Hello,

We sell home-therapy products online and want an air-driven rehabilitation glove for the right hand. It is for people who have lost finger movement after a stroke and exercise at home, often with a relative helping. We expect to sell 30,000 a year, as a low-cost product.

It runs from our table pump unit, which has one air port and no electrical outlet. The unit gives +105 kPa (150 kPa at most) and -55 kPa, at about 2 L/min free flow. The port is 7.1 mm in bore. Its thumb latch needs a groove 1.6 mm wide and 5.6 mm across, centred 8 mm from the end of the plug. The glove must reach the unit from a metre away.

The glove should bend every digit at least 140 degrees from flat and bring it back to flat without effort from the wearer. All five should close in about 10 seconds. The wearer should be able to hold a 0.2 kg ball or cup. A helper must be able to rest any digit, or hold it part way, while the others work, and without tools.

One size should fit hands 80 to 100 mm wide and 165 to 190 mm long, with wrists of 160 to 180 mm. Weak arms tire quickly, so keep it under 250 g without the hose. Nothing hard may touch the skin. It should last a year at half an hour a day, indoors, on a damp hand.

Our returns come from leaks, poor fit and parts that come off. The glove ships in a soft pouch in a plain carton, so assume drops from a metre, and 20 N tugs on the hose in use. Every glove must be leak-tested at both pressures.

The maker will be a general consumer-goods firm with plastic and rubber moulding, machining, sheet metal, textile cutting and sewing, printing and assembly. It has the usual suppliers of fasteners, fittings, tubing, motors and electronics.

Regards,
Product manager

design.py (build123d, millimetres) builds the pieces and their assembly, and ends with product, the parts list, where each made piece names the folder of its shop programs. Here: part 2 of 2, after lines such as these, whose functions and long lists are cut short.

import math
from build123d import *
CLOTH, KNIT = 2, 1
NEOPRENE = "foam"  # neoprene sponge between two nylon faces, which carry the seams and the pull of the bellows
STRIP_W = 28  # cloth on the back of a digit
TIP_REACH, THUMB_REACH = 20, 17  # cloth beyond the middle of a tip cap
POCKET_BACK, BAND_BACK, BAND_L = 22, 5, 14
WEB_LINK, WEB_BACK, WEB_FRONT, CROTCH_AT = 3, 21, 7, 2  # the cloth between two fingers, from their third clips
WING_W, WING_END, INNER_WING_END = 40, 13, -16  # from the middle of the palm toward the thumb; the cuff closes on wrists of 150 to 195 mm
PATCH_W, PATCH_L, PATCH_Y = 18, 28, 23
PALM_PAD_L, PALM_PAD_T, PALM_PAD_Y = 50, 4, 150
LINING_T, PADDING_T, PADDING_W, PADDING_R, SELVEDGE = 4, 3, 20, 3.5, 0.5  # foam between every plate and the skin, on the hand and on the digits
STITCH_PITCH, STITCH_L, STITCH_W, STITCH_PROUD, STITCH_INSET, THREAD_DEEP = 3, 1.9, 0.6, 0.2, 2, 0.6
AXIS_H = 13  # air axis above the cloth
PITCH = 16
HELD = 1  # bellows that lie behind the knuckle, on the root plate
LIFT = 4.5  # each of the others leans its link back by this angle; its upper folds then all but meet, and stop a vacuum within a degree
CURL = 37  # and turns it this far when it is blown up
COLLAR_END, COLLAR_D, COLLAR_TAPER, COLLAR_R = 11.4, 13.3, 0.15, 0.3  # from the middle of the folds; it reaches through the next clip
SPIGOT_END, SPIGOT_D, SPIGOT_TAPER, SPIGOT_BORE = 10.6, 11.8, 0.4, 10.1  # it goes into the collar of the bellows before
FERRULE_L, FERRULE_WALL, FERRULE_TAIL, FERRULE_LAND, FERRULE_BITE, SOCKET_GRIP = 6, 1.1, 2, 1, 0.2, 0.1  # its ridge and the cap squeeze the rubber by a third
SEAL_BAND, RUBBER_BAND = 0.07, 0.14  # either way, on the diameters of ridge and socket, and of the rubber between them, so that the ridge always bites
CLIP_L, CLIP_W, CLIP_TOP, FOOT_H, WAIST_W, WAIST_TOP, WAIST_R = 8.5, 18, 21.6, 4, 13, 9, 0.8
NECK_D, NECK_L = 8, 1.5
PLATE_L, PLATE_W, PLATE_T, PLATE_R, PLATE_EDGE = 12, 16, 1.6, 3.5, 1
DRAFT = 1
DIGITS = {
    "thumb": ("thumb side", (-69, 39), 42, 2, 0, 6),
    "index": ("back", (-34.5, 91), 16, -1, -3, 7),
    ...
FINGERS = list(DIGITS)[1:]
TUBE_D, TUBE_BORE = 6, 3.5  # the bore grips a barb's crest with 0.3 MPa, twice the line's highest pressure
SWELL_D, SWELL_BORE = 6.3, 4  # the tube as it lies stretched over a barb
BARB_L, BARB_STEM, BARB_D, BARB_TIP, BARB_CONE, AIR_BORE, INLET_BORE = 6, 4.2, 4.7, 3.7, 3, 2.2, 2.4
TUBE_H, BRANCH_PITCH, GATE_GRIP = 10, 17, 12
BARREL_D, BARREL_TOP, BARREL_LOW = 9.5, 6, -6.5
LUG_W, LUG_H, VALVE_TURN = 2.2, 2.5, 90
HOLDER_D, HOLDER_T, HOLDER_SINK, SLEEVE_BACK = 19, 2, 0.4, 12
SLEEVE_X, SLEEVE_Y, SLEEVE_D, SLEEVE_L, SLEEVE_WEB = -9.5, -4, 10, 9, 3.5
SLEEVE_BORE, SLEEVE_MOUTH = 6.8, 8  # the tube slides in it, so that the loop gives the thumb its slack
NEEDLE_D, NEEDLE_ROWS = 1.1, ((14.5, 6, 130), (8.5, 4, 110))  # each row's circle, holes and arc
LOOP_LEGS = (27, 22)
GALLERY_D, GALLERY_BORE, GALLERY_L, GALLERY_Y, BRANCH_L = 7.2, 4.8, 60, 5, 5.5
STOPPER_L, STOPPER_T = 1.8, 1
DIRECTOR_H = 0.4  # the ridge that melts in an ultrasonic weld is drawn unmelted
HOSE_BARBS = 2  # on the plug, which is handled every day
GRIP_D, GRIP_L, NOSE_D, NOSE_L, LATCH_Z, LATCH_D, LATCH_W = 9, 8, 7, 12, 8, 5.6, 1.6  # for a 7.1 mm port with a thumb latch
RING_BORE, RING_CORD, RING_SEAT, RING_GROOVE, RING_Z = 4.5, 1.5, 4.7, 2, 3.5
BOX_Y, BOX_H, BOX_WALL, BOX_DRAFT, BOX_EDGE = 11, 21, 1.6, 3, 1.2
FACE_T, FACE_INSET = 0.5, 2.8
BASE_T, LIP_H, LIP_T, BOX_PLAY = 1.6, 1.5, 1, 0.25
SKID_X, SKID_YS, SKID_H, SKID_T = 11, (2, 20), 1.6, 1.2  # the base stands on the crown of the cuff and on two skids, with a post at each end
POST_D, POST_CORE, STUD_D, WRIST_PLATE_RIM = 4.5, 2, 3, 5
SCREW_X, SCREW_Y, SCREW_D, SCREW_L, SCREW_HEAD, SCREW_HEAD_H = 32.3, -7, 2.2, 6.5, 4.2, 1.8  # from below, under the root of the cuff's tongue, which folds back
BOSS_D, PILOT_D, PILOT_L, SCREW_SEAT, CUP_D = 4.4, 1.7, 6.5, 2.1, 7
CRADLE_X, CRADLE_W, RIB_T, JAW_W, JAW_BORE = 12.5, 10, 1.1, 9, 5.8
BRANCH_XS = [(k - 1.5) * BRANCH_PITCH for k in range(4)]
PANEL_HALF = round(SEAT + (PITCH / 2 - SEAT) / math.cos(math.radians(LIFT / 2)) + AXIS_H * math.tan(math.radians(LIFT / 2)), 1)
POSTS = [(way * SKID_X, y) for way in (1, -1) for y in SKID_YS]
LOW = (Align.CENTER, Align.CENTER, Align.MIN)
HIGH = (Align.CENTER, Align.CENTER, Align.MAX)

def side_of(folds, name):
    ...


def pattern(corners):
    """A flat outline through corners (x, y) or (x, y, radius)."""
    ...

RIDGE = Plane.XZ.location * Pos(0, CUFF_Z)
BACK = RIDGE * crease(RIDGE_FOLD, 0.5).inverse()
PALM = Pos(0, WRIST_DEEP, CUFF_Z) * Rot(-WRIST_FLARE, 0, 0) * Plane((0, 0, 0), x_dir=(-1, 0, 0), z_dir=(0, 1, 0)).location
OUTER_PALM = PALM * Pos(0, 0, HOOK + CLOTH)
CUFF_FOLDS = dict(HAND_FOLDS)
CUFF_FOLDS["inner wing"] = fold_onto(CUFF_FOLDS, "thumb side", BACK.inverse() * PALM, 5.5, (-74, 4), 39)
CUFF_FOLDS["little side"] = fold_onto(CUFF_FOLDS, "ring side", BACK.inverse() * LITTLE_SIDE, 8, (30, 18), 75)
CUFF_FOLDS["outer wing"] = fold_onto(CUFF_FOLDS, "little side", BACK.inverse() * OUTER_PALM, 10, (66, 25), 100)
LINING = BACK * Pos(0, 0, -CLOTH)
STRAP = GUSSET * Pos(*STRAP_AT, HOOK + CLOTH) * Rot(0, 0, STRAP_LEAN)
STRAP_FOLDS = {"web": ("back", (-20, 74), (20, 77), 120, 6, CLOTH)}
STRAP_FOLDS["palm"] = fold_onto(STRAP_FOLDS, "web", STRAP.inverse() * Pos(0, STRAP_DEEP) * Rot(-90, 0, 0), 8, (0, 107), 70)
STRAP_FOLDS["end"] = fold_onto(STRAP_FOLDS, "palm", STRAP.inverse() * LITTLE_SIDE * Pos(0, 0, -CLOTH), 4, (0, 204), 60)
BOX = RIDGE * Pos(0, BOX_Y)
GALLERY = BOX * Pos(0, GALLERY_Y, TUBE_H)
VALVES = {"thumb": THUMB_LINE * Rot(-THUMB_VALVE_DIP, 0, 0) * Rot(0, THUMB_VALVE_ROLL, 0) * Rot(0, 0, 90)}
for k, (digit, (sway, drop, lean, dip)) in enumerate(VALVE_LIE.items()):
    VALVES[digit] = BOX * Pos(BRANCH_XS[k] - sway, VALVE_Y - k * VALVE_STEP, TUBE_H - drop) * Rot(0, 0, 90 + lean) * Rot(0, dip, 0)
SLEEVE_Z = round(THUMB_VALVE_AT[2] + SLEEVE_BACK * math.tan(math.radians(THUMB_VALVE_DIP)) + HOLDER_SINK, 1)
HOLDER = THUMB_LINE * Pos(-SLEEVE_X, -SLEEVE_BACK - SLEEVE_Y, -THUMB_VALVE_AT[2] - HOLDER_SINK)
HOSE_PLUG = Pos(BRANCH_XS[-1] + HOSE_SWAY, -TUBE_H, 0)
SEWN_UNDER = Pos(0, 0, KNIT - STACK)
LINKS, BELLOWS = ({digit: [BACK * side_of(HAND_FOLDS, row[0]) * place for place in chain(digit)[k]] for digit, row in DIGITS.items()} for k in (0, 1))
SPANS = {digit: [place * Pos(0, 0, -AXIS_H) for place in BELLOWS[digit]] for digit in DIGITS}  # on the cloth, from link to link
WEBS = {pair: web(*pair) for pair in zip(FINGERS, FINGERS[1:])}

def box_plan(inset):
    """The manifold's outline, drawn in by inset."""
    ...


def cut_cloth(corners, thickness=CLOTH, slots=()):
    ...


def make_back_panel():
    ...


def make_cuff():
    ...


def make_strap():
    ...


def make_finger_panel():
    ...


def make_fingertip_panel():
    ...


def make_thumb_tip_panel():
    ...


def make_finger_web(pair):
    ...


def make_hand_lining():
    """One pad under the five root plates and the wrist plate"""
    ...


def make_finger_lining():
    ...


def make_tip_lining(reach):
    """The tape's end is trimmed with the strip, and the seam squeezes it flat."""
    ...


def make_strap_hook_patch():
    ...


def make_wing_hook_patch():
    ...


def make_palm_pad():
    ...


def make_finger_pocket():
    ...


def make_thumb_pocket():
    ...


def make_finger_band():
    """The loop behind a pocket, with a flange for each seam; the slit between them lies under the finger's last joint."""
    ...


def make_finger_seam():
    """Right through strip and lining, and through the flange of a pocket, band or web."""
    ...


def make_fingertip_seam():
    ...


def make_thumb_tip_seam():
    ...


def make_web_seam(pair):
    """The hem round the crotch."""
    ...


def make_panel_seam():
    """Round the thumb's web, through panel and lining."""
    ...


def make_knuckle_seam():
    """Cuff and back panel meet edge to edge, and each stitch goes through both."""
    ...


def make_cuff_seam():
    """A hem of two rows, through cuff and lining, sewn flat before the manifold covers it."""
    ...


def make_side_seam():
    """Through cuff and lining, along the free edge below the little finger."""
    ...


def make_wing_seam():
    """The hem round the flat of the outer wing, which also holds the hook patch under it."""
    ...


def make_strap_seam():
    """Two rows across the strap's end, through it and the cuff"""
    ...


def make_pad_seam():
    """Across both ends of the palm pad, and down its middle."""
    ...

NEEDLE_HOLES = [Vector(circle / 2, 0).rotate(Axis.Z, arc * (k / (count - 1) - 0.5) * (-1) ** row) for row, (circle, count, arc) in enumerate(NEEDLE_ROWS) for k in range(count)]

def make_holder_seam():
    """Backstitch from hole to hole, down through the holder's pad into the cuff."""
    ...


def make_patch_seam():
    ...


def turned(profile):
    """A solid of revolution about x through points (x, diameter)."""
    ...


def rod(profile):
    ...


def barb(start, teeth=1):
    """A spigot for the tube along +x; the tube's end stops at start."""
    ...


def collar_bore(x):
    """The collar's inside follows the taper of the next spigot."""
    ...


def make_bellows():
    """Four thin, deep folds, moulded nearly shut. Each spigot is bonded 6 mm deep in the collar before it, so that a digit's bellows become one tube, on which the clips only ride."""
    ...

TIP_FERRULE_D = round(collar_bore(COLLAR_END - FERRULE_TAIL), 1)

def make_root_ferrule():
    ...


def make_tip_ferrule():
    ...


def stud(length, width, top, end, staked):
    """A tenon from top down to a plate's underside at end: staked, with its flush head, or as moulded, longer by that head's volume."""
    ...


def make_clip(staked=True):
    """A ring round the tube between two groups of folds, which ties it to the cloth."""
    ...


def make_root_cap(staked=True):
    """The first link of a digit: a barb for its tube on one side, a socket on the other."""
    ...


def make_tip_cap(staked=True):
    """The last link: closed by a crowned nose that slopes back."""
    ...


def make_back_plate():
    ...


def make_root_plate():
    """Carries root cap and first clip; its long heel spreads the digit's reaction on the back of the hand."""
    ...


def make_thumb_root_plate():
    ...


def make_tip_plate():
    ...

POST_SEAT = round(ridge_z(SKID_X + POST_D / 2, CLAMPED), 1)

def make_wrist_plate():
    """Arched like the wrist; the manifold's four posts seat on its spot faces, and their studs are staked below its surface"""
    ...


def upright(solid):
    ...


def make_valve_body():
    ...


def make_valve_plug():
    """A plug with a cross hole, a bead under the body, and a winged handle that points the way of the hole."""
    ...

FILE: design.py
# ---- tube holder
def make_tube_holder():
    """A bell-mouthed guide for the thumb's tube, on a round pad that is sewn to the cuff."""
    bore = rod([(-SLEEVE_L / 2, SLEEVE_MOUTH), (0, SLEEVE_BORE), (SLEEVE_L / 2, SLEEVE_MOUTH)]).moved(Pos(SLEEVE_X, SLEEVE_Y, SLEEVE_Z) * Rot(0, 0, 90))
    with BuildPart() as holder:
        with BuildSketch():
            Circle(HOLDER_D / 2)
            with Locations((SLEEVE_X / 2, SLEEVE_Y)):
                RectangleRounded(SLEEVE_WEB - SLEEVE_X, SLEEVE_L + 1, 1)
        extrude(amount=HOLDER_T)
        with BuildSketch(Plane.XZ.offset(-SLEEVE_Y)):
            with Locations((SLEEVE_X, SLEEVE_Z)):
                Circle(SLEEVE_D / 2)
            with Locations((SLEEVE_X, HOLDER_T / 2)):
                Rectangle(SLEEVE_WEB, SLEEVE_Z - HOLDER_T, align=Align.MIN)
        extrude(amount=SLEEVE_L / 2, both=True, taper=DRAFT)
        add(bore, mode=Mode.SUBTRACT)
        with Locations(*NEEDLE_HOLES):
            Cylinder(NEEDLE_D / 2, 3 * HOLDER_T, mode=Mode.SUBTRACT)
    return holder.part


# ---- manifold
BRANCHES = [(x, 90) for x in BRANCH_XS] + [(BRANCH_XS[0], -90), (BRANCH_XS[-1], -90)]  # four fingers, thumb, inlet


def gallery_core(way):
    return rod([(0, GALLERY_BORE - 0.5), (GALLERY_L / 2 - STOPPER_L, GALLERY_BORE), (GALLERY_L / 2, GALLERY_BORE)]).moved(Rot(0, 0, way))


def branch_core(k):
    bore = INLET_BORE if k == len(BRANCHES) - 1 else AIR_BORE
    return rod([(0, bore - 0.15), (BRANCH_L + BARB_L, bore)]).moved(Pos(BRANCHES[k][0]) * Rot(0, 0, BRANCHES[k][1]))


def make_distributor():
    """A comb with one inlet and five outlets"""
    with BuildPart() as comb:
        Cylinder(GALLERY_D / 2, GALLERY_L, rotation=(0, 90, 0))
        with Locations(*[Pos(x) * Rot(0, 0, way) for x, way in BRANCHES]):
            add(rod([(0, TUBE_D - 0.4), (BRANCH_L, TUBE_D - 0.4)]))
            add(barb(BRANCH_L))
        add([gallery_core(0), gallery_core(180), *map(branch_core, range(len(BRANCHES)))], mode=Mode.SUBTRACT)
    return comb.part


def make_stopper():
    """Closes an end of the distributor"""
    with BuildPart() as stopper:
        Cylinder(GALLERY_D / 2, STOPPER_T, align=LOW)
        Cylinder(GALLERY_BORE / 2 - 0.1, STOPPER_L, align=HIGH)
        chamfer(stopper.edges().sort_by(Axis.Z)[0], 0.4)
        ring = (GALLERY_D + GALLERY_BORE) / 2
        add(upright(turned([(0, ring - 0.7), (-DIRECTOR_H, ring - 0.2), (-DIRECTOR_H, ring + 0.2), (0, ring + 0.7)])))
    return stopper.part


def box_body(inset=0, high=BOX_H, draft=BOX_DRAFT):
    """The cover's outside, or a body that far inside it."""
    return Solid.extrude_taper(pattern(box_plan(inset)).moved(Pos(0, 0, BASE_T)), (0, 0, high - BASE_T), draft)


def tube_gates(play=0):
    """The arches in the cover's wall that the tubes pass through."""
    half, flare, gates = TUBE_D / 2 + 0.1 - play, TUBE_H * math.tan(math.radians(BOX_DRAFT)), []
    with BuildSketch(mode=Mode.PRIVATE) as arch:
        with BuildLine():
            Polyline((half, TUBE_H), (half + flare, 0), (-half - flare, 0), (-half, TUBE_H))
            CenterArc((0, TUBE_H), half, 0, 180)
        make_face()
    return [Solid.extrude(Plane.YZ.offset(16) * arch.face(), (16, 0, 0)).moved(Pos(x) * Rot(0, 0, way)) for x, way in BRANCHES]


def cradle(low, high):
    """Two ribs that stand at low and hold the distributor between their ends."""
    ribs = [Solid.extrude_taper(Face.make_rect(RIB_T + 0.15, CRADLE_W).moved(Pos(way * CRADLE_X, GALLERY_Y, low)), (0, 0, high - low), 0.5) for way in (1, -1)]
    return [rib - Solid.make_cylinder(GALLERY_D / 2 + 0.15, GALLERY_L, Plane((-GALLERY_L / 2, GALLERY_Y, TUBE_H), z_dir=(1, 0, 0))) for rib in ribs]


def jaws(low, high):
    """Two ribs that squeeze the supply hose and the thumb loop behind their barbs, so that a tug can't pull them off."""
    y = GALLERY_Y - BRANCH_L - RIB_T
    rib = Solid.extrude_taper(Face.make_rect(JAW_W, RIB_T + 0.15).moved(Pos(0, y, low)), (0, 0, high - low), 0.5)
    jaw = rib - Solid.make_cylinder(JAW_BORE / 2, 2 * RIB_T, Plane((0, y - RIB_T, TUBE_H), z_dir=(0, 1, 0)))
    return [jaw.moved(Pos(x)) for x, way in BRANCHES if way < 0]


SCREWS = [(way * SCREW_X, SCREW_Y) for way in (1, -1)]
BOSS_FOOT = SCREW_SEAT + BASE_T


def make_manifold_base(staked=True):
    """A floor with a lip for the cover, tongues that close the arches under the tubes, cradles for the distributor and jaws for the rear tubes"""
    lip = box_body(BOX_WALL + BOX_PLAY, BASE_T + LIP_H) - box_body(BOX_WALL + BOX_PLAY + LIP_T, BASE_T + LIP_H, -DRAFT)
    wall = box_body(0.1, TUBE_H - TUBE_D / 2) - box_body(BOX_WALL + BOX_PLAY + 0.3, TUBE_H, -DRAFT)
    tongues, post_end = [wall & gate for gate in tube_gates(BOX_PLAY)], stud(STUD_D, STUD_D, POST_SEAT, POST_SEAT - PLATE_T, staked)
    with BuildPart() as base:
        with BuildSketch():
            add(pattern(box_plan(0)))
        extrude(amount=BASE_T)
        add([lip, *tongues, *cradle(BASE_T, TUBE_H - 1), *jaws(BASE_T, TUBE_H - 0.5)])
        with BuildSketch():
            with Locations(*[(way * SKID_X, sum(SKID_YS) / 2) for way in (1, -1)]):
                Rectangle(SKID_T, SKID_YS[1] - SKID_YS[0])
        extrude(amount=-SKID_H, taper=DRAFT)
        with Locations(*POSTS):
            Cone(POST_D / 2, POST_D / 2 + 0.06, -POST_SEAT, align=HIGH)
            add(post_end)
            add(upright(rod([(POST_SEAT + BASE_T, POST_CORE - 0.1), (BASE_T, POST_CORE)])), mode=Mode.SUBTRACT)
        with Locations(*SCREWS):
            Cone(CUP_D / 2 + 0.1, CUP_D / 2, BOSS_FOOT, align=LOW)
            Cylinder(SCREW_HEAD / 2 + 0.2, SCREW_SEAT, align=LOW, mode=Mode.SUBTRACT)
            Cylinder(SCREW_D / 2 + 0.2, BOSS_FOOT, align=LOW, mode=Mode.SUBTRACT)
    return base.part


def make_manifold_cover():
    roof = BOX_H - FACE_T - BOX_WALL
    outer, room, gates, ribs = box_body(), box_body(BOX_WALL, high=roof), tube_gates(), cradle(roof, TUBE_H + 1) + jaws(roof, TUBE_H + 0.5)
    room = room.fillet(BOX_WALL / 2, room.edges().group_by(Axis.Z)[-1])
    with BuildPart() as cover:
        add(outer)
        fillet(cover.edges().group_by(Axis.Z)[-1], BOX_EDGE)
        add([room, *gates], mode=Mode.SUBTRACT)
        with BuildSketch(Plane.XY.offset(BOX_H)):
            add(pattern(box_plan(FACE_INSET - BOX_PLAY)))
        extrude(amount=-FACE_T, mode=Mode.SUBTRACT)
        add(ribs)
        with Locations(*[(x, y, BOSS_FOOT) for x, y in SCREWS]):
            Cone(BOSS_D / 2, BOSS_D / 2 + 0.15, roof - BOSS_FOOT, align=LOW)
            Cylinder(PILOT_D / 2, PILOT_L, align=LOW, mode=Mode.SUBTRACT)
            Cone(SCREW_D / 2 + 0.1, PILOT_D / 2, 0.4, align=LOW, mode=Mode.SUBTRACT)
    return cover.part


def make_face_plate():
    return cut_cloth(box_plan(FACE_INSET), FACE_T)


PLUG_L = NOSE_L + GRIP_L + HOSE_BARBS * BARB_L


def plug_core(mouth):
    """Half of the hose plug's bore, from its middle to a mouth."""
    return upright(rod(sorted([(PLUG_L / 2, INLET_BORE - 0.25), (mouth, INLET_BORE)])))


def make_hose_plug():
    """Goes into the air port of the pump unit, with a groove for the O-ring and one for the port's latch"""
    grip = NOSE_L + GRIP_L
    grooves = [point for z, d, width in ((RING_Z, RING_SEAT, RING_GROOVE), (LATCH_Z, LATCH_D, LATCH_W)) for point in ((z - width / 2, NOSE_D), (z - width / 2, d), (z + width / 2, d), (z + width / 2, NOSE_D))]
    with BuildPart() as plug:
        add(upright(rod([(0, NOSE_D - 1.4), (0.7, NOSE_D), *grooves, (NOSE_L, NOSE_D), (NOSE_L + 0.1, GRIP_D), (grip - 1, GRIP_D), (grip, GRIP_D - 2)])))
        add(upright(barb(grip, HOSE_BARBS)))
        add([plug_core(0), plug_core(PLUG_L)], mode=Mode.SUBTRACT)
    return plug.part


# ---- bought: silicone tube off the reel, screws, O-ring
def tube(start, end, grips, teeth=(1, 1)):
    """A tube between two barbs, each of which points along the x of its place: swollen over them, straight where it is gripped, and two arcs between."""
    swells = [(place, count * BARB_L - 1.2) for place, count in zip((start, end), teeth)]
    bulges = [turned([(0, TUBE_D - 1), (0, SWELL_D), (long - 1.5, SWELL_D), (long, TUBE_D - 0.1), (long, TUBE_D - 1)]).moved(place) for place, long in swells]
    bores = [rod([(-1, SWELL_BORE), (long - 0.5, SWELL_BORE), (long, TUBE_BORE - 0.1)]).moved(place) for place, long in swells]
    a, b = (start * Pos(grips[0])).position, (end * Pos(grips[1])).position
    leaves, arrives, chord = start.x_axis.direction, -end.x_axis.direction, b - a
    ahead = chord.dot(leaves + arrives)
    leg = chord.dot(chord) / (ahead + math.sqrt(ahead**2 + 2 * (1 - leaves.dot(arrives)) * chord.dot(chord)))
    middle = (a + b + (leaves - arrives) * leg) / 2
    with BuildPart() as hose:
        with BuildLine() as path:
            if chord.cross(leaves).length < 0.01:
                Line(start.position, end.position)
            else:
                Line(start.position, a)
                TangentArc(a, middle, tangent=leaves)
                TangentArc(b, middle, tangent=-arrives)
                Line(b, end.position)
        with BuildSketch(Plane(start.position, z_dir=leaves)):
            Circle(TUBE_D / 2)
            Circle(TUBE_BORE / 2, mode=Mode.SUBTRACT)
        sweep(path=path.wire())
        add(bulges)
        add(bores, mode=Mode.SUBTRACT)
    return hose.part


def branch_end(k):
    return GALLERY * Pos(BRANCHES[k][0]) * Rot(0, 0, BRANCHES[k][1]) * Pos(BRANCH_L)


def make_feed_tube(digit):
    return tube(branch_end(FINGERS.index(digit)), VALVES[digit] * Rot(0, 0, 180) * Pos(BARREL_D / 2), (GATE_GRIP, BARB_L))


def make_digit_tube(digit):
    return tube(VALVES[digit] * Pos(BARREL_D / 2), LINKS[digit][0] * Pos(-CLIP_L / 2 - NECK_L, 0, AXIS_H) * Rot(0, 0, 180), (BARB_L, BARB_L))


def make_thumb_loop():
    return tube(branch_end(len(FINGERS)), VALVES["thumb"] * Rot(0, 0, 180) * Pos(BARREL_D / 2), LOOP_LEGS)


def make_supply_hose():
    """1.2 m long on the glove as sold, and drawn short"""
    return tube(branch_end(len(BRANCHES) - 1), HOSE_PLUG * Pos(0, 0, NOSE_L + GRIP_L) * Rot(0, -90, 0), (26, HOSE_BARBS * BARB_L), (1, HOSE_BARBS))


def make_screw():
    with BuildPart() as screw:
        add(upright(rod([(-SCREW_L, 0.4), (1.8 - SCREW_L, SCREW_D), (0, SCREW_D), (0, SCREW_HEAD), (1, SCREW_HEAD), (SCREW_HEAD_H, 2.8)])))
        with Locations(*[Pos(0, 0, SCREW_HEAD_H) * Rot(0, 0, angle) for angle in (0, 90)]):
            Box(2.2, 0.5, 1, align=HIGH, mode=Mode.SUBTRACT)
    return screw.part


def make_o_ring():
    with BuildPart() as ring:
        Torus((RING_BORE + RING_CORD) / 2, RING_CORD / 2)
    return ring.part


if __name__ == "__main__":
    bellows, clip, root_cap, tip_cap = make_bellows(), make_clip(), make_root_cap(), make_tip_cap()
    back_plate, root_plate, tip_plate, root_ferrule, tip_ferrule = make_back_plate(), make_root_plate(), make_tip_plate(), make_root_ferrule(), make_tip_ferrule()
    finger_panel, fingertip_panel, finger_seam, fingertip_seam = make_finger_panel(), make_fingertip_panel(), make_finger_seam(), make_fingertip_seam()
    finger_pocket, finger_band, finger_lining, fingertip_lining = make_finger_pocket(), make_finger_band(), make_finger_lining(), make_tip_lining(TIP_REACH)
    valve_body, valve_plug, stopper, screw = make_valve_body(), make_valve_plug(), make_stopper(), make_screw()
    lengths, spans = [link for digit in DIGITS for link in LINKS[digit][HELD + 1:-1]], [span for digit in DIGITS for span in SPANS[digit][HELD:]]
    thumb_tip, patch, pad = LINKS["thumb"][-1], STRAP * Pos(0, PATCH_Y), STRAP * side_of(STRAP_FOLDS, "palm") * Pos(0, PALM_PAD_Y, PALM_PAD_T)
    under_cloth, under_tip = Pos(0, 0, -CLOTH), SEWN_UNDER * Pos(TIP_REACH / 2) * Rot(0, LIFT / 3, 0) * Pos(-TIP_REACH / 2)
    first, second, third = WEBS

    assembly = Compound(children=[
        BACK * make_cuff(),  # Cuff-1
        BACK * make_back_panel(),  # Back panel-1
        *[link * finger_panel for link in lengths],  # Finger panel
        *[LINKS[digit][-1] * fingertip_panel for digit in FINGERS],  # Fingertip panel
        thumb_tip * make_thumb_tip_panel(),  # Thumb tip panel-1
        WEBS[first][0] * make_finger_web(first),  # Index finger web-1
        WEBS[second][0] * make_finger_web(second),  # Middle finger web-1
        WEBS[third][0] * make_finger_web(third),  # Ring finger web-1
        LINING * make_hand_lining(),  # Hand lining-1
        *[span * under_cloth * finger_lining for span in spans],  # Finger lining
        *[LINKS[digit][-1] * under_cloth * fingertip_lining for digit in FINGERS],  # Fingertip lining
        thumb_tip * under_cloth * make_tip_lining(THUMB_REACH),  # Thumb tip lining-1
        *[LINKS[digit][-1] * under_tip * finger_pocket for digit in FINGERS],  # Finger pocket
        thumb_tip * under_tip * make_thumb_pocket(),  # Thumb pocket-1
        *[LINKS[digit][-3] * SEWN_UNDER * Pos(-BAND_BACK) * finger_band for digit in DIGITS],  # Finger band
        STRAP * make_strap(),  # Palm strap-1
        pad * make_palm_pad(),  # Palm pad-1
        patch * under_cloth * make_strap_hook_patch(),  # Strap hook patch-1
        OUTER_PALM * Pos(WING_END - STITCH_INSET, WING_W / 2) * under_cloth * make_wing_hook_patch(),  # Wing hook patch-1
        *[span * finger_seam for span in spans],  # Finger seam
        *[LINKS[digit][-1] * fingertip_seam for digit in FINGERS],  # Fingertip seam
        thumb_tip * make_thumb_tip_seam(),  # Thumb tip seam-1
        WEBS[first][0] * make_web_seam(first),  # Index web seam-1
        WEBS[second][0] * make_web_seam(second),  # Middle web seam-1
        WEBS[third][0] * make_web_seam(third),  # Ring web seam-1
        BACK * make_panel_seam(),  # Panel seam-1
        BACK * make_knuckle_seam(),  # Knuckle seam-1
        BACK * make_cuff_seam(),  # Cuff seam-1
        BACK * make_side_seam(),  # Side seam-1
        BACK * side_of(CUFF_FOLDS, "outer wing") * make_wing_seam(),  # Wing seam-1
        patch * make_patch_seam(),  # Patch seam-1
        STRAP * side_of(STRAP_FOLDS, "end") * Pos(0, 0, CLOTH) * make_strap_seam(),  # Strap seam-1
        pad * make_pad_seam(),  # Pad seam-1
        HOLDER * make_holder_seam(),  # Holder seam-1
        *[LINKS[digit][0] * root_cap for digit in DIGITS],  # Root cap
        *[link * clip for digit in DIGITS for link in LINKS[digit][1:-1]],  # Clip
        *[LINKS[digit][-1] * tip_cap for digit in DIGITS],  # Tip cap
        *[place * bellows for digit in DIGITS for place in BELLOWS[digit]],  # Bellows
        *[BELLOWS[digit][0] * Pos(-SPIGOT_END) * root_ferrule for digit in DIGITS],  # Root ferrule
        *[BELLOWS[digit][-1] * Pos(COLLAR_END) * Rot(0, 0, 180) * tip_ferrule for digit in DIGITS],  # Tip ferrule
        *[LINKS[digit][0] * root_plate for digit in FINGERS],  # Root plate
        LINKS["thumb"][0] * make_thumb_root_plate(),  # Thumb root plate-1
        *[link * back_plate for link in lengths],  # Back plate
        *[LINKS[digit][-1] * tip_plate for digit in DIGITS],  # Tip plate
        BOX * make_wrist_plate(),  # Wrist plate-1
        *[place * valve_body for place in VALVES.values()],  # Valve body
        *[place * valve_plug for place in VALVES.values()],  # Valve plug
        HOLDER * make_tube_holder(),  # Tube holder-1
        BOX * make_manifold_base(),  # Manifold base-1
        BOX * make_manifold_cover(),  # Manifold cover-1
        BOX * Pos(0, 0, BOX_H) * make_face_plate(),  # Face plate-1
        *[BOX * Pos(x, y, SCREW_SEAT) * Rot(180, 0, 0) * screw for x, y in SCREWS],  # Cover screw
        GALLERY * make_distributor(),  # Distributor-1
        *[GALLERY * Rot(0, way, 0) * Pos(0, 0, GALLERY_L / 2 + DIRECTOR_H) * stopper for way in (90, -90)],  # Stopper
        make_feed_tube("index"),  # Index feed tube-1
        make_feed_tube("middle"),  # Middle feed tube-1
        make_feed_tube("ring"),  # Ring feed tube-1
        make_feed_tube("little"),  # Little feed tube-1
        make_thumb_loop(),  # Thumb loop-1
        make_digit_tube("thumb"),  # Thumb tube-1
        make_digit_tube("index"),  # Index tube-1
        make_digit_tube("middle"),  # Middle tube-1
        make_digit_tube("ring"),  # Ring tube-1
        make_digit_tube("little"),  # Little tube-1
        make_supply_hose(),  # Supply hose-1
        HOSE_PLUG * make_hose_plug(),  # Hose plug-1
        HOSE_PLUG * Pos(0, 0, RING_Z) * make_o_ring(),  # O-ring-1
    ])

    def copies(piece, keys):
        """The names of a piece's copies, by what each belongs to."""
        return {key: f"{piece}-{k + 1}" for k, key in enumerate(keys)}

    LAST = {digit: len(LINKS[digit]) - 1 for digit in DIGITS}
    every = [(digit, k) for digit in DIGITS for k in range(LAST[digit] + 1)]
    free, roots, ends = [(digit, k) for digit, k in every if k > HELD], [(digit, 0) for digit in DIGITS], list(LAST.items())
    inner, tips = [key for key in free if key not in ends], [(digit, LAST[digit]) for digit in FINGERS]
    thumb_end = "thumb", LAST["thumb"]
    link_of = {**copies("Root cap", roots), **copies("Clip", [(digit, k) for digit, k in every if 0 < k < LAST[digit]]), **copies("Tip cap", ends)}
    bellows_to = copies("Bellows", [(digit, k) for digit, k in every if k])
    ferrule_of = {**copies("Root ferrule", roots), **copies("Tip ferrule", ends)}
    plate_of = {**copies("Tip plate", ends), **copies("Back plate", inner), roots[0]: "Thumb root plate-1", **copies("Root plate", roots[1:])}
    panel_of = {**{(digit, HELD): "Back panel-1" for digit in DIGITS}, **copies("Finger panel", inner), **copies("Fingertip panel", tips), thumb_end: "Thumb tip panel-1"}
    lining_to, tip_lining_of = copies("Finger lining", free), {**copies("Fingertip lining", tips), thumb_end: "Thumb tip lining-1"}
    seam_to, tip_seam_of = copies("Finger seam", free), {**copies("Fingertip seam", tips), thumb_end: "Thumb tip seam-1"}
    pocket_of = {**copies("Finger pocket", tips), thumb_end: "Thumb pocket-1"}
    band_of = copies("Finger band", [(digit, LAST[digit] - 2) for digit in DIGITS])
    web_of, web_seam_of = ({pair: f"{pair[0].capitalize()} {name}-1" for pair in WEBS} for name in ("finger web", "web seam"))
    body_of = {(digit, k): f"{digit} link {k - HELD}" if k > HELD else "hand" for digit, k in every}
    joint_to = {(digit, k): f"{digit} {k - HELD}" for digit, k in free}
    valve_of, plug_of = copies("Valve body", DIGITS), copies("Valve plug", DIGITS)
    tube_of = {digit: f"{digit.capitalize()} tube-1" for digit in DIGITS}
    feed_of = {"thumb": "Thumb loop-1", **{digit: f"{digit.capitalize()} feed tube-1" for digit in FINGERS}}

    def link_place(key):
        return LINKS[key[0]][key[1]]

    def before(key):
        return key[0], key[1] - 1

    def after(key):
        return key[0], key[1] + 1

    def longer(pair):
        return max(pair, key=lambda digit: LINKS[digit][-1].position.Z)

    def point(place, x=0, y=0, z=0):
        return [round(v, 3) for v in (place * Pos(x, y, z)).position]

    def way(place, x=0, y=0, z=0):
        return [round(v, 5) for v in (place * Pos(x, y, z)).position - place.position]

    def put(names, place, x=0, y=0, z=0):
        """A step: it comes from x, y, z of that place."""
        return {"put": [names] if isinstance(names, str) else list(names), "from": way(place, *Vector(x, y, z).normalized()), "travel": math.hypot(x, y, z)}

    def capped(key):
        """The bellows that is clamped in an end cap."""
        return bellows_to[key[0], max(key[1], 1)]

    def actuator(digit):
        """Steps: both end bellows are pressed into their caps by a mandrel that bears on the ferrule; then clips and bellows go on in turn, over a rod, each spigot wet with adhesive."""
        root, tip, steps = (digit, 0), (digit, LAST[digit]), []
        for key, name, side in ((root, f"{digit} root", -1), (tip, f"{digit} tip", 1)):
            steps.append({"group": name, "steps": [{"put": [capped(key)]}, *[put(names[key], link_place(key), x=side * PITCH) for names in (ferrule_of, link_of)]]})
        links = [(link_of[digit, k], bellows_to[digit, k + 1] if k + 1 < tip[1] else f"@{digit} tip", k) for k in range(1, tip[1])]
        chained = [step for ring, folds, k in links for step in (put(ring, BELLOWS[digit][k - 1], x=PITCH), put(folds, BELLOWS[digit][k], x=PITCH))]
        return [*steps, {"group": digit, "steps": [{"put": [f"@{digit} root"]}, *chained]}]

    def threaded(name):
        return {"put": [name], "in_place": "threaded"}

    def curl(**angles):
        return {joint: angles[digit] for (digit, _), joint in joint_to.items() if digit in angles}

    def made(material, finish, *names, **words):
        return {name: {"folder": name.lower().replace(" ", "_"), "material": material, "finish": finish, **words} for name in names}

    def held_to(band, *points):
        """The round faces through these points are gauged."""
        return {"features": [{"at": list(at), "size": [-band, band]} for at in points]}

    ORANGE = "#f7841a fabric"
    product = {
        "name": "Pneumatic hand rehabilitation glove",
        "yearly": 30000,
        "stands": False,  # it is worn
        "pieces": {
            **made(NEOPRENE, ORANGE, "Back panel", "Finger panel", "Fingertip panel", "Thumb tip panel", "Palm pad"),
            **made(NEOPRENE, "black fabric", "Cuff"),  # its outer face is loop pile, which both hook patches grip
            **made(NEOPRENE, "black fabric", "Hand lining"),
            **made("fabric", ORANGE, "Finger pocket", "Thumb pocket", "Finger band", "Palm strap", *[name[:-2] for name in web_of.values()]),  # stretch knit with a thin neoprene core; the pockets carry a silicone grip print, in dots
            **made("fabric", "black fabric", "Strap hook patch", "Wing hook patch"),
            **made("silicone", "#161616 rubber", "Bellows"),  # 80 Shore A
            **made("ABS", "black plastic", "Root cap", "Clip", "Tip cap", "Manifold base", set=True),
            **made("ABS", "black plastic", "Back plate", "Tip plate", "Wrist plate", "Manifold cover"),
            **made("PA6-GF30", "black plastic", "Root plate", "Thumb root plate"),  # the first bellows bends them with 0.3 to 0.4 N m
            **made("PC", "#1c1c1c plastic", "Face plate"),  # printed in white: no hot drinks; a shut stopcock keeps its air, so take the hose off and open it
            **made("PP", "white plastic", "Tube holder"),
            **made("ABS", "white plastic", "Distributor", "Stopper"),
            **made("acetal (POM)", "white plastic", "Hose plug", "Root ferrule", "Tip ferrule"),
            **{name: {"bought": "two-way air line stopcock, barbs for 3.5 to 4 mm tube, 2 bar", "material": material, "finish": "white plastic"} for name, material in (("Valve body", "PP"), ("Valve plug", "HDPE"))},
            **{name: {"bought": f"foam-padded polyester strap tape {STRIP_W} x {PADDING_T}, one uncut length a digit", "material": "foam", "finish": "black fabric"} for name in ("Finger lining", "Fingertip lining", "Thumb tip lining")},
            **{name: {"bought": "polyester sewing thread, lockstitch", "material": "fabric", "finish": "#b8480a fabric"}
               for name in ("Finger seam", "Fingertip seam", "Thumb tip seam", "Panel seam", "Patch seam", "Pad seam", *[name[:-2] for name in web_seam_of.values()])},
            **{name: {"bought": "polyester sewing thread, black", "material": "fabric", "finish": "#303030 fabric"} for name in ("Cuff seam", "Side seam", "Knuckle seam", "Wing seam", "Strap seam", "Holder seam")},
            **{name[:-2]: {"bought": f"silicone air tube {TUBE_D} x {TUBE_BORE}, cut for the {name[:-2].lower()}", "material": "silicone", "finish": "black plastic", "flexible": True, "tube": TUBE_D} for name in (*tube_of.values(), *feed_of.values(), "Supply hose-1")},
            "Cover screw": {"bought": f"TAPPING {SCREW_D}x{SCREW_L}"},
            "O-ring": {"bought": f"ORING {RING_BORE}x{RING_CORD}"},
        },
        "bodies": {
            "hand": ["Cuff-1"],
            **{body_of[key]: [names[key] for names in (link_of, ferrule_of, plate_of, panel_of, lining_to, tip_lining_of, seam_to, tip_seam_of, pocket_of, band_of) if key in names]
               + ([bellows_to[after(key)]] if key in inner else []) + [names[pair] for names in (web_of, web_seam_of) for pair in WEBS if key == (longer(pair), WEB_LINK)] for key in free},
            **{f"{digit} handle": [plug_of[digit]] for digit in DIGITS},
        },

        "joins": [
            *[[link_of[key], plate_of[key], "stake"] for key in plate_of],  # with a hot, flat punch
            *[[link_of[digit, HELD], plate_of[digit, 0], "stake"] for digit in DIGITS], ["Manifold base-1", "Wrist plate-1", "stake"],
            *[[bellows_to[key], bellows_to[before(key)], "glue"] for key in free],  # RTV silicone adhesive; the air presses each spigot against its collar, and the clip backs both
            *[[names[key], capped(key), "press"] for names in (ferrule_of, link_of) for key in ferrule_of],
            *[[panel_of[key], panel_of[before(key)], "sew"] for key in free],  # these lengths are one blank with the back panel
            *[[names[key], panel_of[end], "sew"] for names in (lining_to, seam_to) for key in free for end in (before(key), key)],
            *[[name, panel_of[key], "sew"] for names in (tip_lining_of, tip_seam_of, pocket_of, band_of) for key, name in names.items()],
            *[[name, names[digit, WEB_LINK], "sew"] for pair, name in web_of.items() for digit in pair for names in (panel_of, lining_to)],
            *[[lining_to[digit, HELD + 1], "Hand lining-1", "sew"] for digit in DIGITS],  # butted with a flat seam, so that no edge catches the hand
            *[[web_seam_of[pair], web_of[pair], "sew"] for pair in WEBS],
            ["Back panel-1", "Cuff-1", "sew"], ["Knuckle seam-1", "Cuff-1", "sew"], ["Knuckle seam-1", "Back panel-1", "sew"], ["Hand lining-1", "Cuff-1", "sew"], ["Hand lining-1", "Back panel-1", "sew"],
            ["Panel seam-1", "Back panel-1", "sew"], ["Cuff seam-1", "Cuff-1", "sew"], ["Side seam-1", "Cuff-1", "sew"], ["Wing seam-1", "Cuff-1", "sew"],
            ["Hand lining-1", "Cuff-1", "glue"],  # neoprene contact cement along the lining's edge from the hem to the side seam, where no needle reaches
            ["Palm strap-1", "Cuff-1", "sew"], ["Strap seam-1", "Cuff-1", "sew"], ["Strap seam-1", "Palm strap-1", "sew"],
            ["Palm pad-1", "Palm strap-1", "sew"], ["Pad seam-1", "Palm pad-1", "sew"], ["Strap hook patch-1", "Palm strap-1", "sew"], ["Patch seam-1", "Palm strap-1", "sew"],
            ["Wing hook patch-1", "Cuff-1", "sew"], ["Tube holder-1", "Cuff-1", "sew"], ["Holder seam-1", "Cuff-1", "sew"],
            ["Stopper-1", "Distributor-1", "weld"], ["Stopper-2", "Distributor-1", "weld"],  # ultrasonic
            *[[name, "Distributor-1", "press"] for name in (*feed_of.values(), "Supply hose-1")],  # every tube is stretched over its barbs
            *[[name, valve_of[digit], "press"] for digit in DIGITS for name in (feed_of[digit], tube_of[digit])],
            *[[tube_of[digit], link_of[digit, 0], "press"] for digit in DIGITS],
            ["Supply hose-1", "Hose plug-1", "press"], ["Face plate-1", "Manifold cover-1", "glue"],
        ],
        "joints": [
            *[{"name": joint_to[key], "type": "hinge", "on": body_of[before(key)], "moves": body_of[key], "at": point(link_place(key), -PANEL_HALF, 0, -CLOTH / 2),
               "axis": way(link_place(key) * Rot(0, 0, DIGITS[key[0]][4]), y=1), "range": [0, CURL], "flexes": panel_of[key]} for key in free],
            *[{"name": f"{digit} valve", "type": "hinge", "on": "hand", "moves": f"{digit} handle", "at": point(place), "axis": way(place, z=-1), "range": [0, VALVE_TURN], "holds_by": [valve_of[digit], plug_of[digit]]} for digit, place in VALVES.items()],
        ],
        "stops": [{"joint": f"{digit} valve", "at": at, "between": [plug_of[digit], valve_of[digit]]} for digit in DIGITS for at in (0, VALVE_TURN)],
        # A bellows is rubber and pushes, but like the cloth it is fast to two links and folds between them
        "slings": [
            *[[name, body_of[before(key)], body_of[key]] for names in (bellows_to, panel_of, lining_to, seam_to, pocket_of) for key, name in names.items() if key in free],
            *[[names[pair], *[body_of[digit, WEB_LINK] for digit in pair]] for names in (web_of, web_seam_of) for pair in WEBS],
        ],
        # The bellows pushes and the cloth pulls: 105 kPa (150 at the most) on the folds' mean diameter of 15 mm, 14 mm above the hinge; -55 kPa opens with 0.13 N m.
        "drives": [{"joint": joint_to[key], "by": [bellows_to[key], panel_of[key]], "rated": 0.22, "peak": 0.32, "speed": CURL} for key in free],
        "tools": [{"on": link_of["middle", LAST["middle"]], "at": point(LINKS["middle"][-1]), "payload_kg": 0.2}],  # a ball or a cup
        # Supply: one air line at +105 / -55 kPa from the pump unit, which is the controller in a case of its own; the glove has no wire.
        # Hose plug, supply hose, distributor, then for each digit its feed tube, stopcock, tube, root cap and bellows. Unlatching the plug vents the open digits; a shut stopcock traps the air of its own.
        "spec": {
            "grams": 200,
            "flows": [{"of": "air", "bar": 1.05, "in": point(HOSE_PLUG, z=1), "out": point(LINKS[digit][-1], z=AXIS_H), "open": {f"{digit} valve": 0}, "shut": {f"{digit} valve": VALVE_TURN}, "bore": 2} for digit in DIGITS],
        },
        "tolerances": {  # the seal at each end of a digit
            "Root ferrule": held_to(SEAL_BAND, (FERRULE_TAIL + FERRULE_LAND / 2, SPIGOT_BORE / 2 + FERRULE_BITE, 0)),
            "Tip ferrule": held_to(SEAL_BAND, (FERRULE_TAIL + FERRULE_LAND / 2, TIP_FERRULE_D / 2 + FERRULE_BITE, 0)),
            "Root cap": held_to(SEAL_BAND, (0, 0, AXIS_H)),
            "Tip cap": held_to(SEAL_BAND, (0, 0, AXIS_H)),
            "Bellows": held_to(RUBBER_BAND, *[(-PITCH / 2, d / 2, 0) for d in (SPIGOT_BORE, SPIGOT_D - SPIGOT_TAPER / 2)], *[(PITCH / 2, d / 2, 0) for d in (collar_bore(PITCH / 2), COLLAR_D - COLLAR_TAPER / 2)]),
        },
        "order": [
            *[step for digit in DIGITS for step in actuator(digit)],
            {"group": "comb", "steps": [{"put": ["Distributor-1"]}, put("Stopper-1", GALLERY, x=8), put("Stopper-2", GALLERY, x=-8),
                                        put([feed_of[digit] for digit in FINGERS], GALLERY, y=10), put([feed_of["thumb"], "Supply hose-1"], GALLERY, y=-10),
                                        put("Tube holder-1", VALVES["thumb"], x=16), *[put([valve_of[digit], plug_of[digit]], place, x=10) for digit, place in VALVES.items()],
                                        *[put(tube_of[digit], place, x=10) for digit, place in VALVES.items()], put("Hose plug-1", HOSE_PLUG, z=-14), put("O-ring-1", HOSE_PLUG, z=-8)]},
            {"group": "strap", "steps": [{"put": ["Palm strap-1"]}, put("Palm pad-1", pad, z=10), threaded("Pad seam-1"), put("Strap hook patch-1", STRAP, z=-5), threaded("Patch seam-1")]},
            {"group": "back", "steps": [{"put": ["Cuff-1"]}, put("Wing hook patch-1", PALM, y=50), threaded("Wing seam-1"), put("Back panel-1", RIDGE, y=60), threaded("Knuckle seam-1"),
                                        *[put(panel_of[key], link_place(key), x=8) for key in free], threaded("Hand lining-1"), threaded("Cuff seam-1")]},
            # The whole air side is built first, and must hold 150 kPa and -55 kPa before it goes on the cloth.
            {"put": ["Manifold base-1"]}, put("@comb", BOX, z=30), put("Manifold cover-1", BOX, z=30), put(["Cover screw-1", "Cover screw-2"], BOX, z=-12), put("Face plate-1", BOX, z=5),
            *[put(f"@{digit}", LINKS[digit][0], x=10) for digit in DIGITS],
            # The glove's back, still flat and open, is drawn over tenons and posts. The hand lining hangs by its hem and is turned back, so that every plate is staked in plain sight.
            threaded("@back"), threaded("Holder seam-1"),
            *[put(name, link_place(key), z=-6) for key, name in plate_of.items()], put("Wrist plate-1", BOX, z=-6),
            # The hand lining is laid down on its cement. Then linings, webs, bands and pockets are sewn on from the palm side, on a post-bed machine, with the actuator hanging beside the post.
            threaded("Side seam-1"), threaded("Panel seam-1"),
            *[put(name, link_place(key), z=-6) for names in (lining_to, tip_lining_of) for key, name in names.items()],
            *[put(web_of[pair], place, z=-8) for pair, (place, _, _) in WEBS.items()],
            *[put(name, link_place(key), z=-20) for names in (band_of, pocket_of) for key, name in names.items()],
            *map(threaded, (*seam_to.values(), *tip_seam_of.values(), *web_seam_of.values())),
            threaded("@strap"), threaded("Strap seam-1"),  # led through the thumb's web, and sewn to the cuff at the little finger's side
        ],
        "show": [
            {"move": curl(thumb=27, **dict.fromkeys(FINGERS, 28)), "seconds": 1.4},
            {"move": curl(**dict.fromkeys(DIGITS, 0)), "seconds": 1.1},
            {"move": {f"{digit} valve": VALVE_TURN for digit in FINGERS[1:]}, "seconds": 0.4},
            {"move": curl(thumb=7, index=7), "seconds": 0.4},
            {"move": {"thumb valve": VALVE_TURN}, "seconds": 0.3},
            {"move": curl(index=26), "seconds": 0.8},
            {"move": {"thumb valve": 0}, "seconds": 0.4},
            {"move": curl(thumb=0, index=0), "seconds": 0.9},
            {"move": {f"{digit} valve": 0 for digit in FINGERS[1:]}, "seconds": 0.4},
        ],
    }
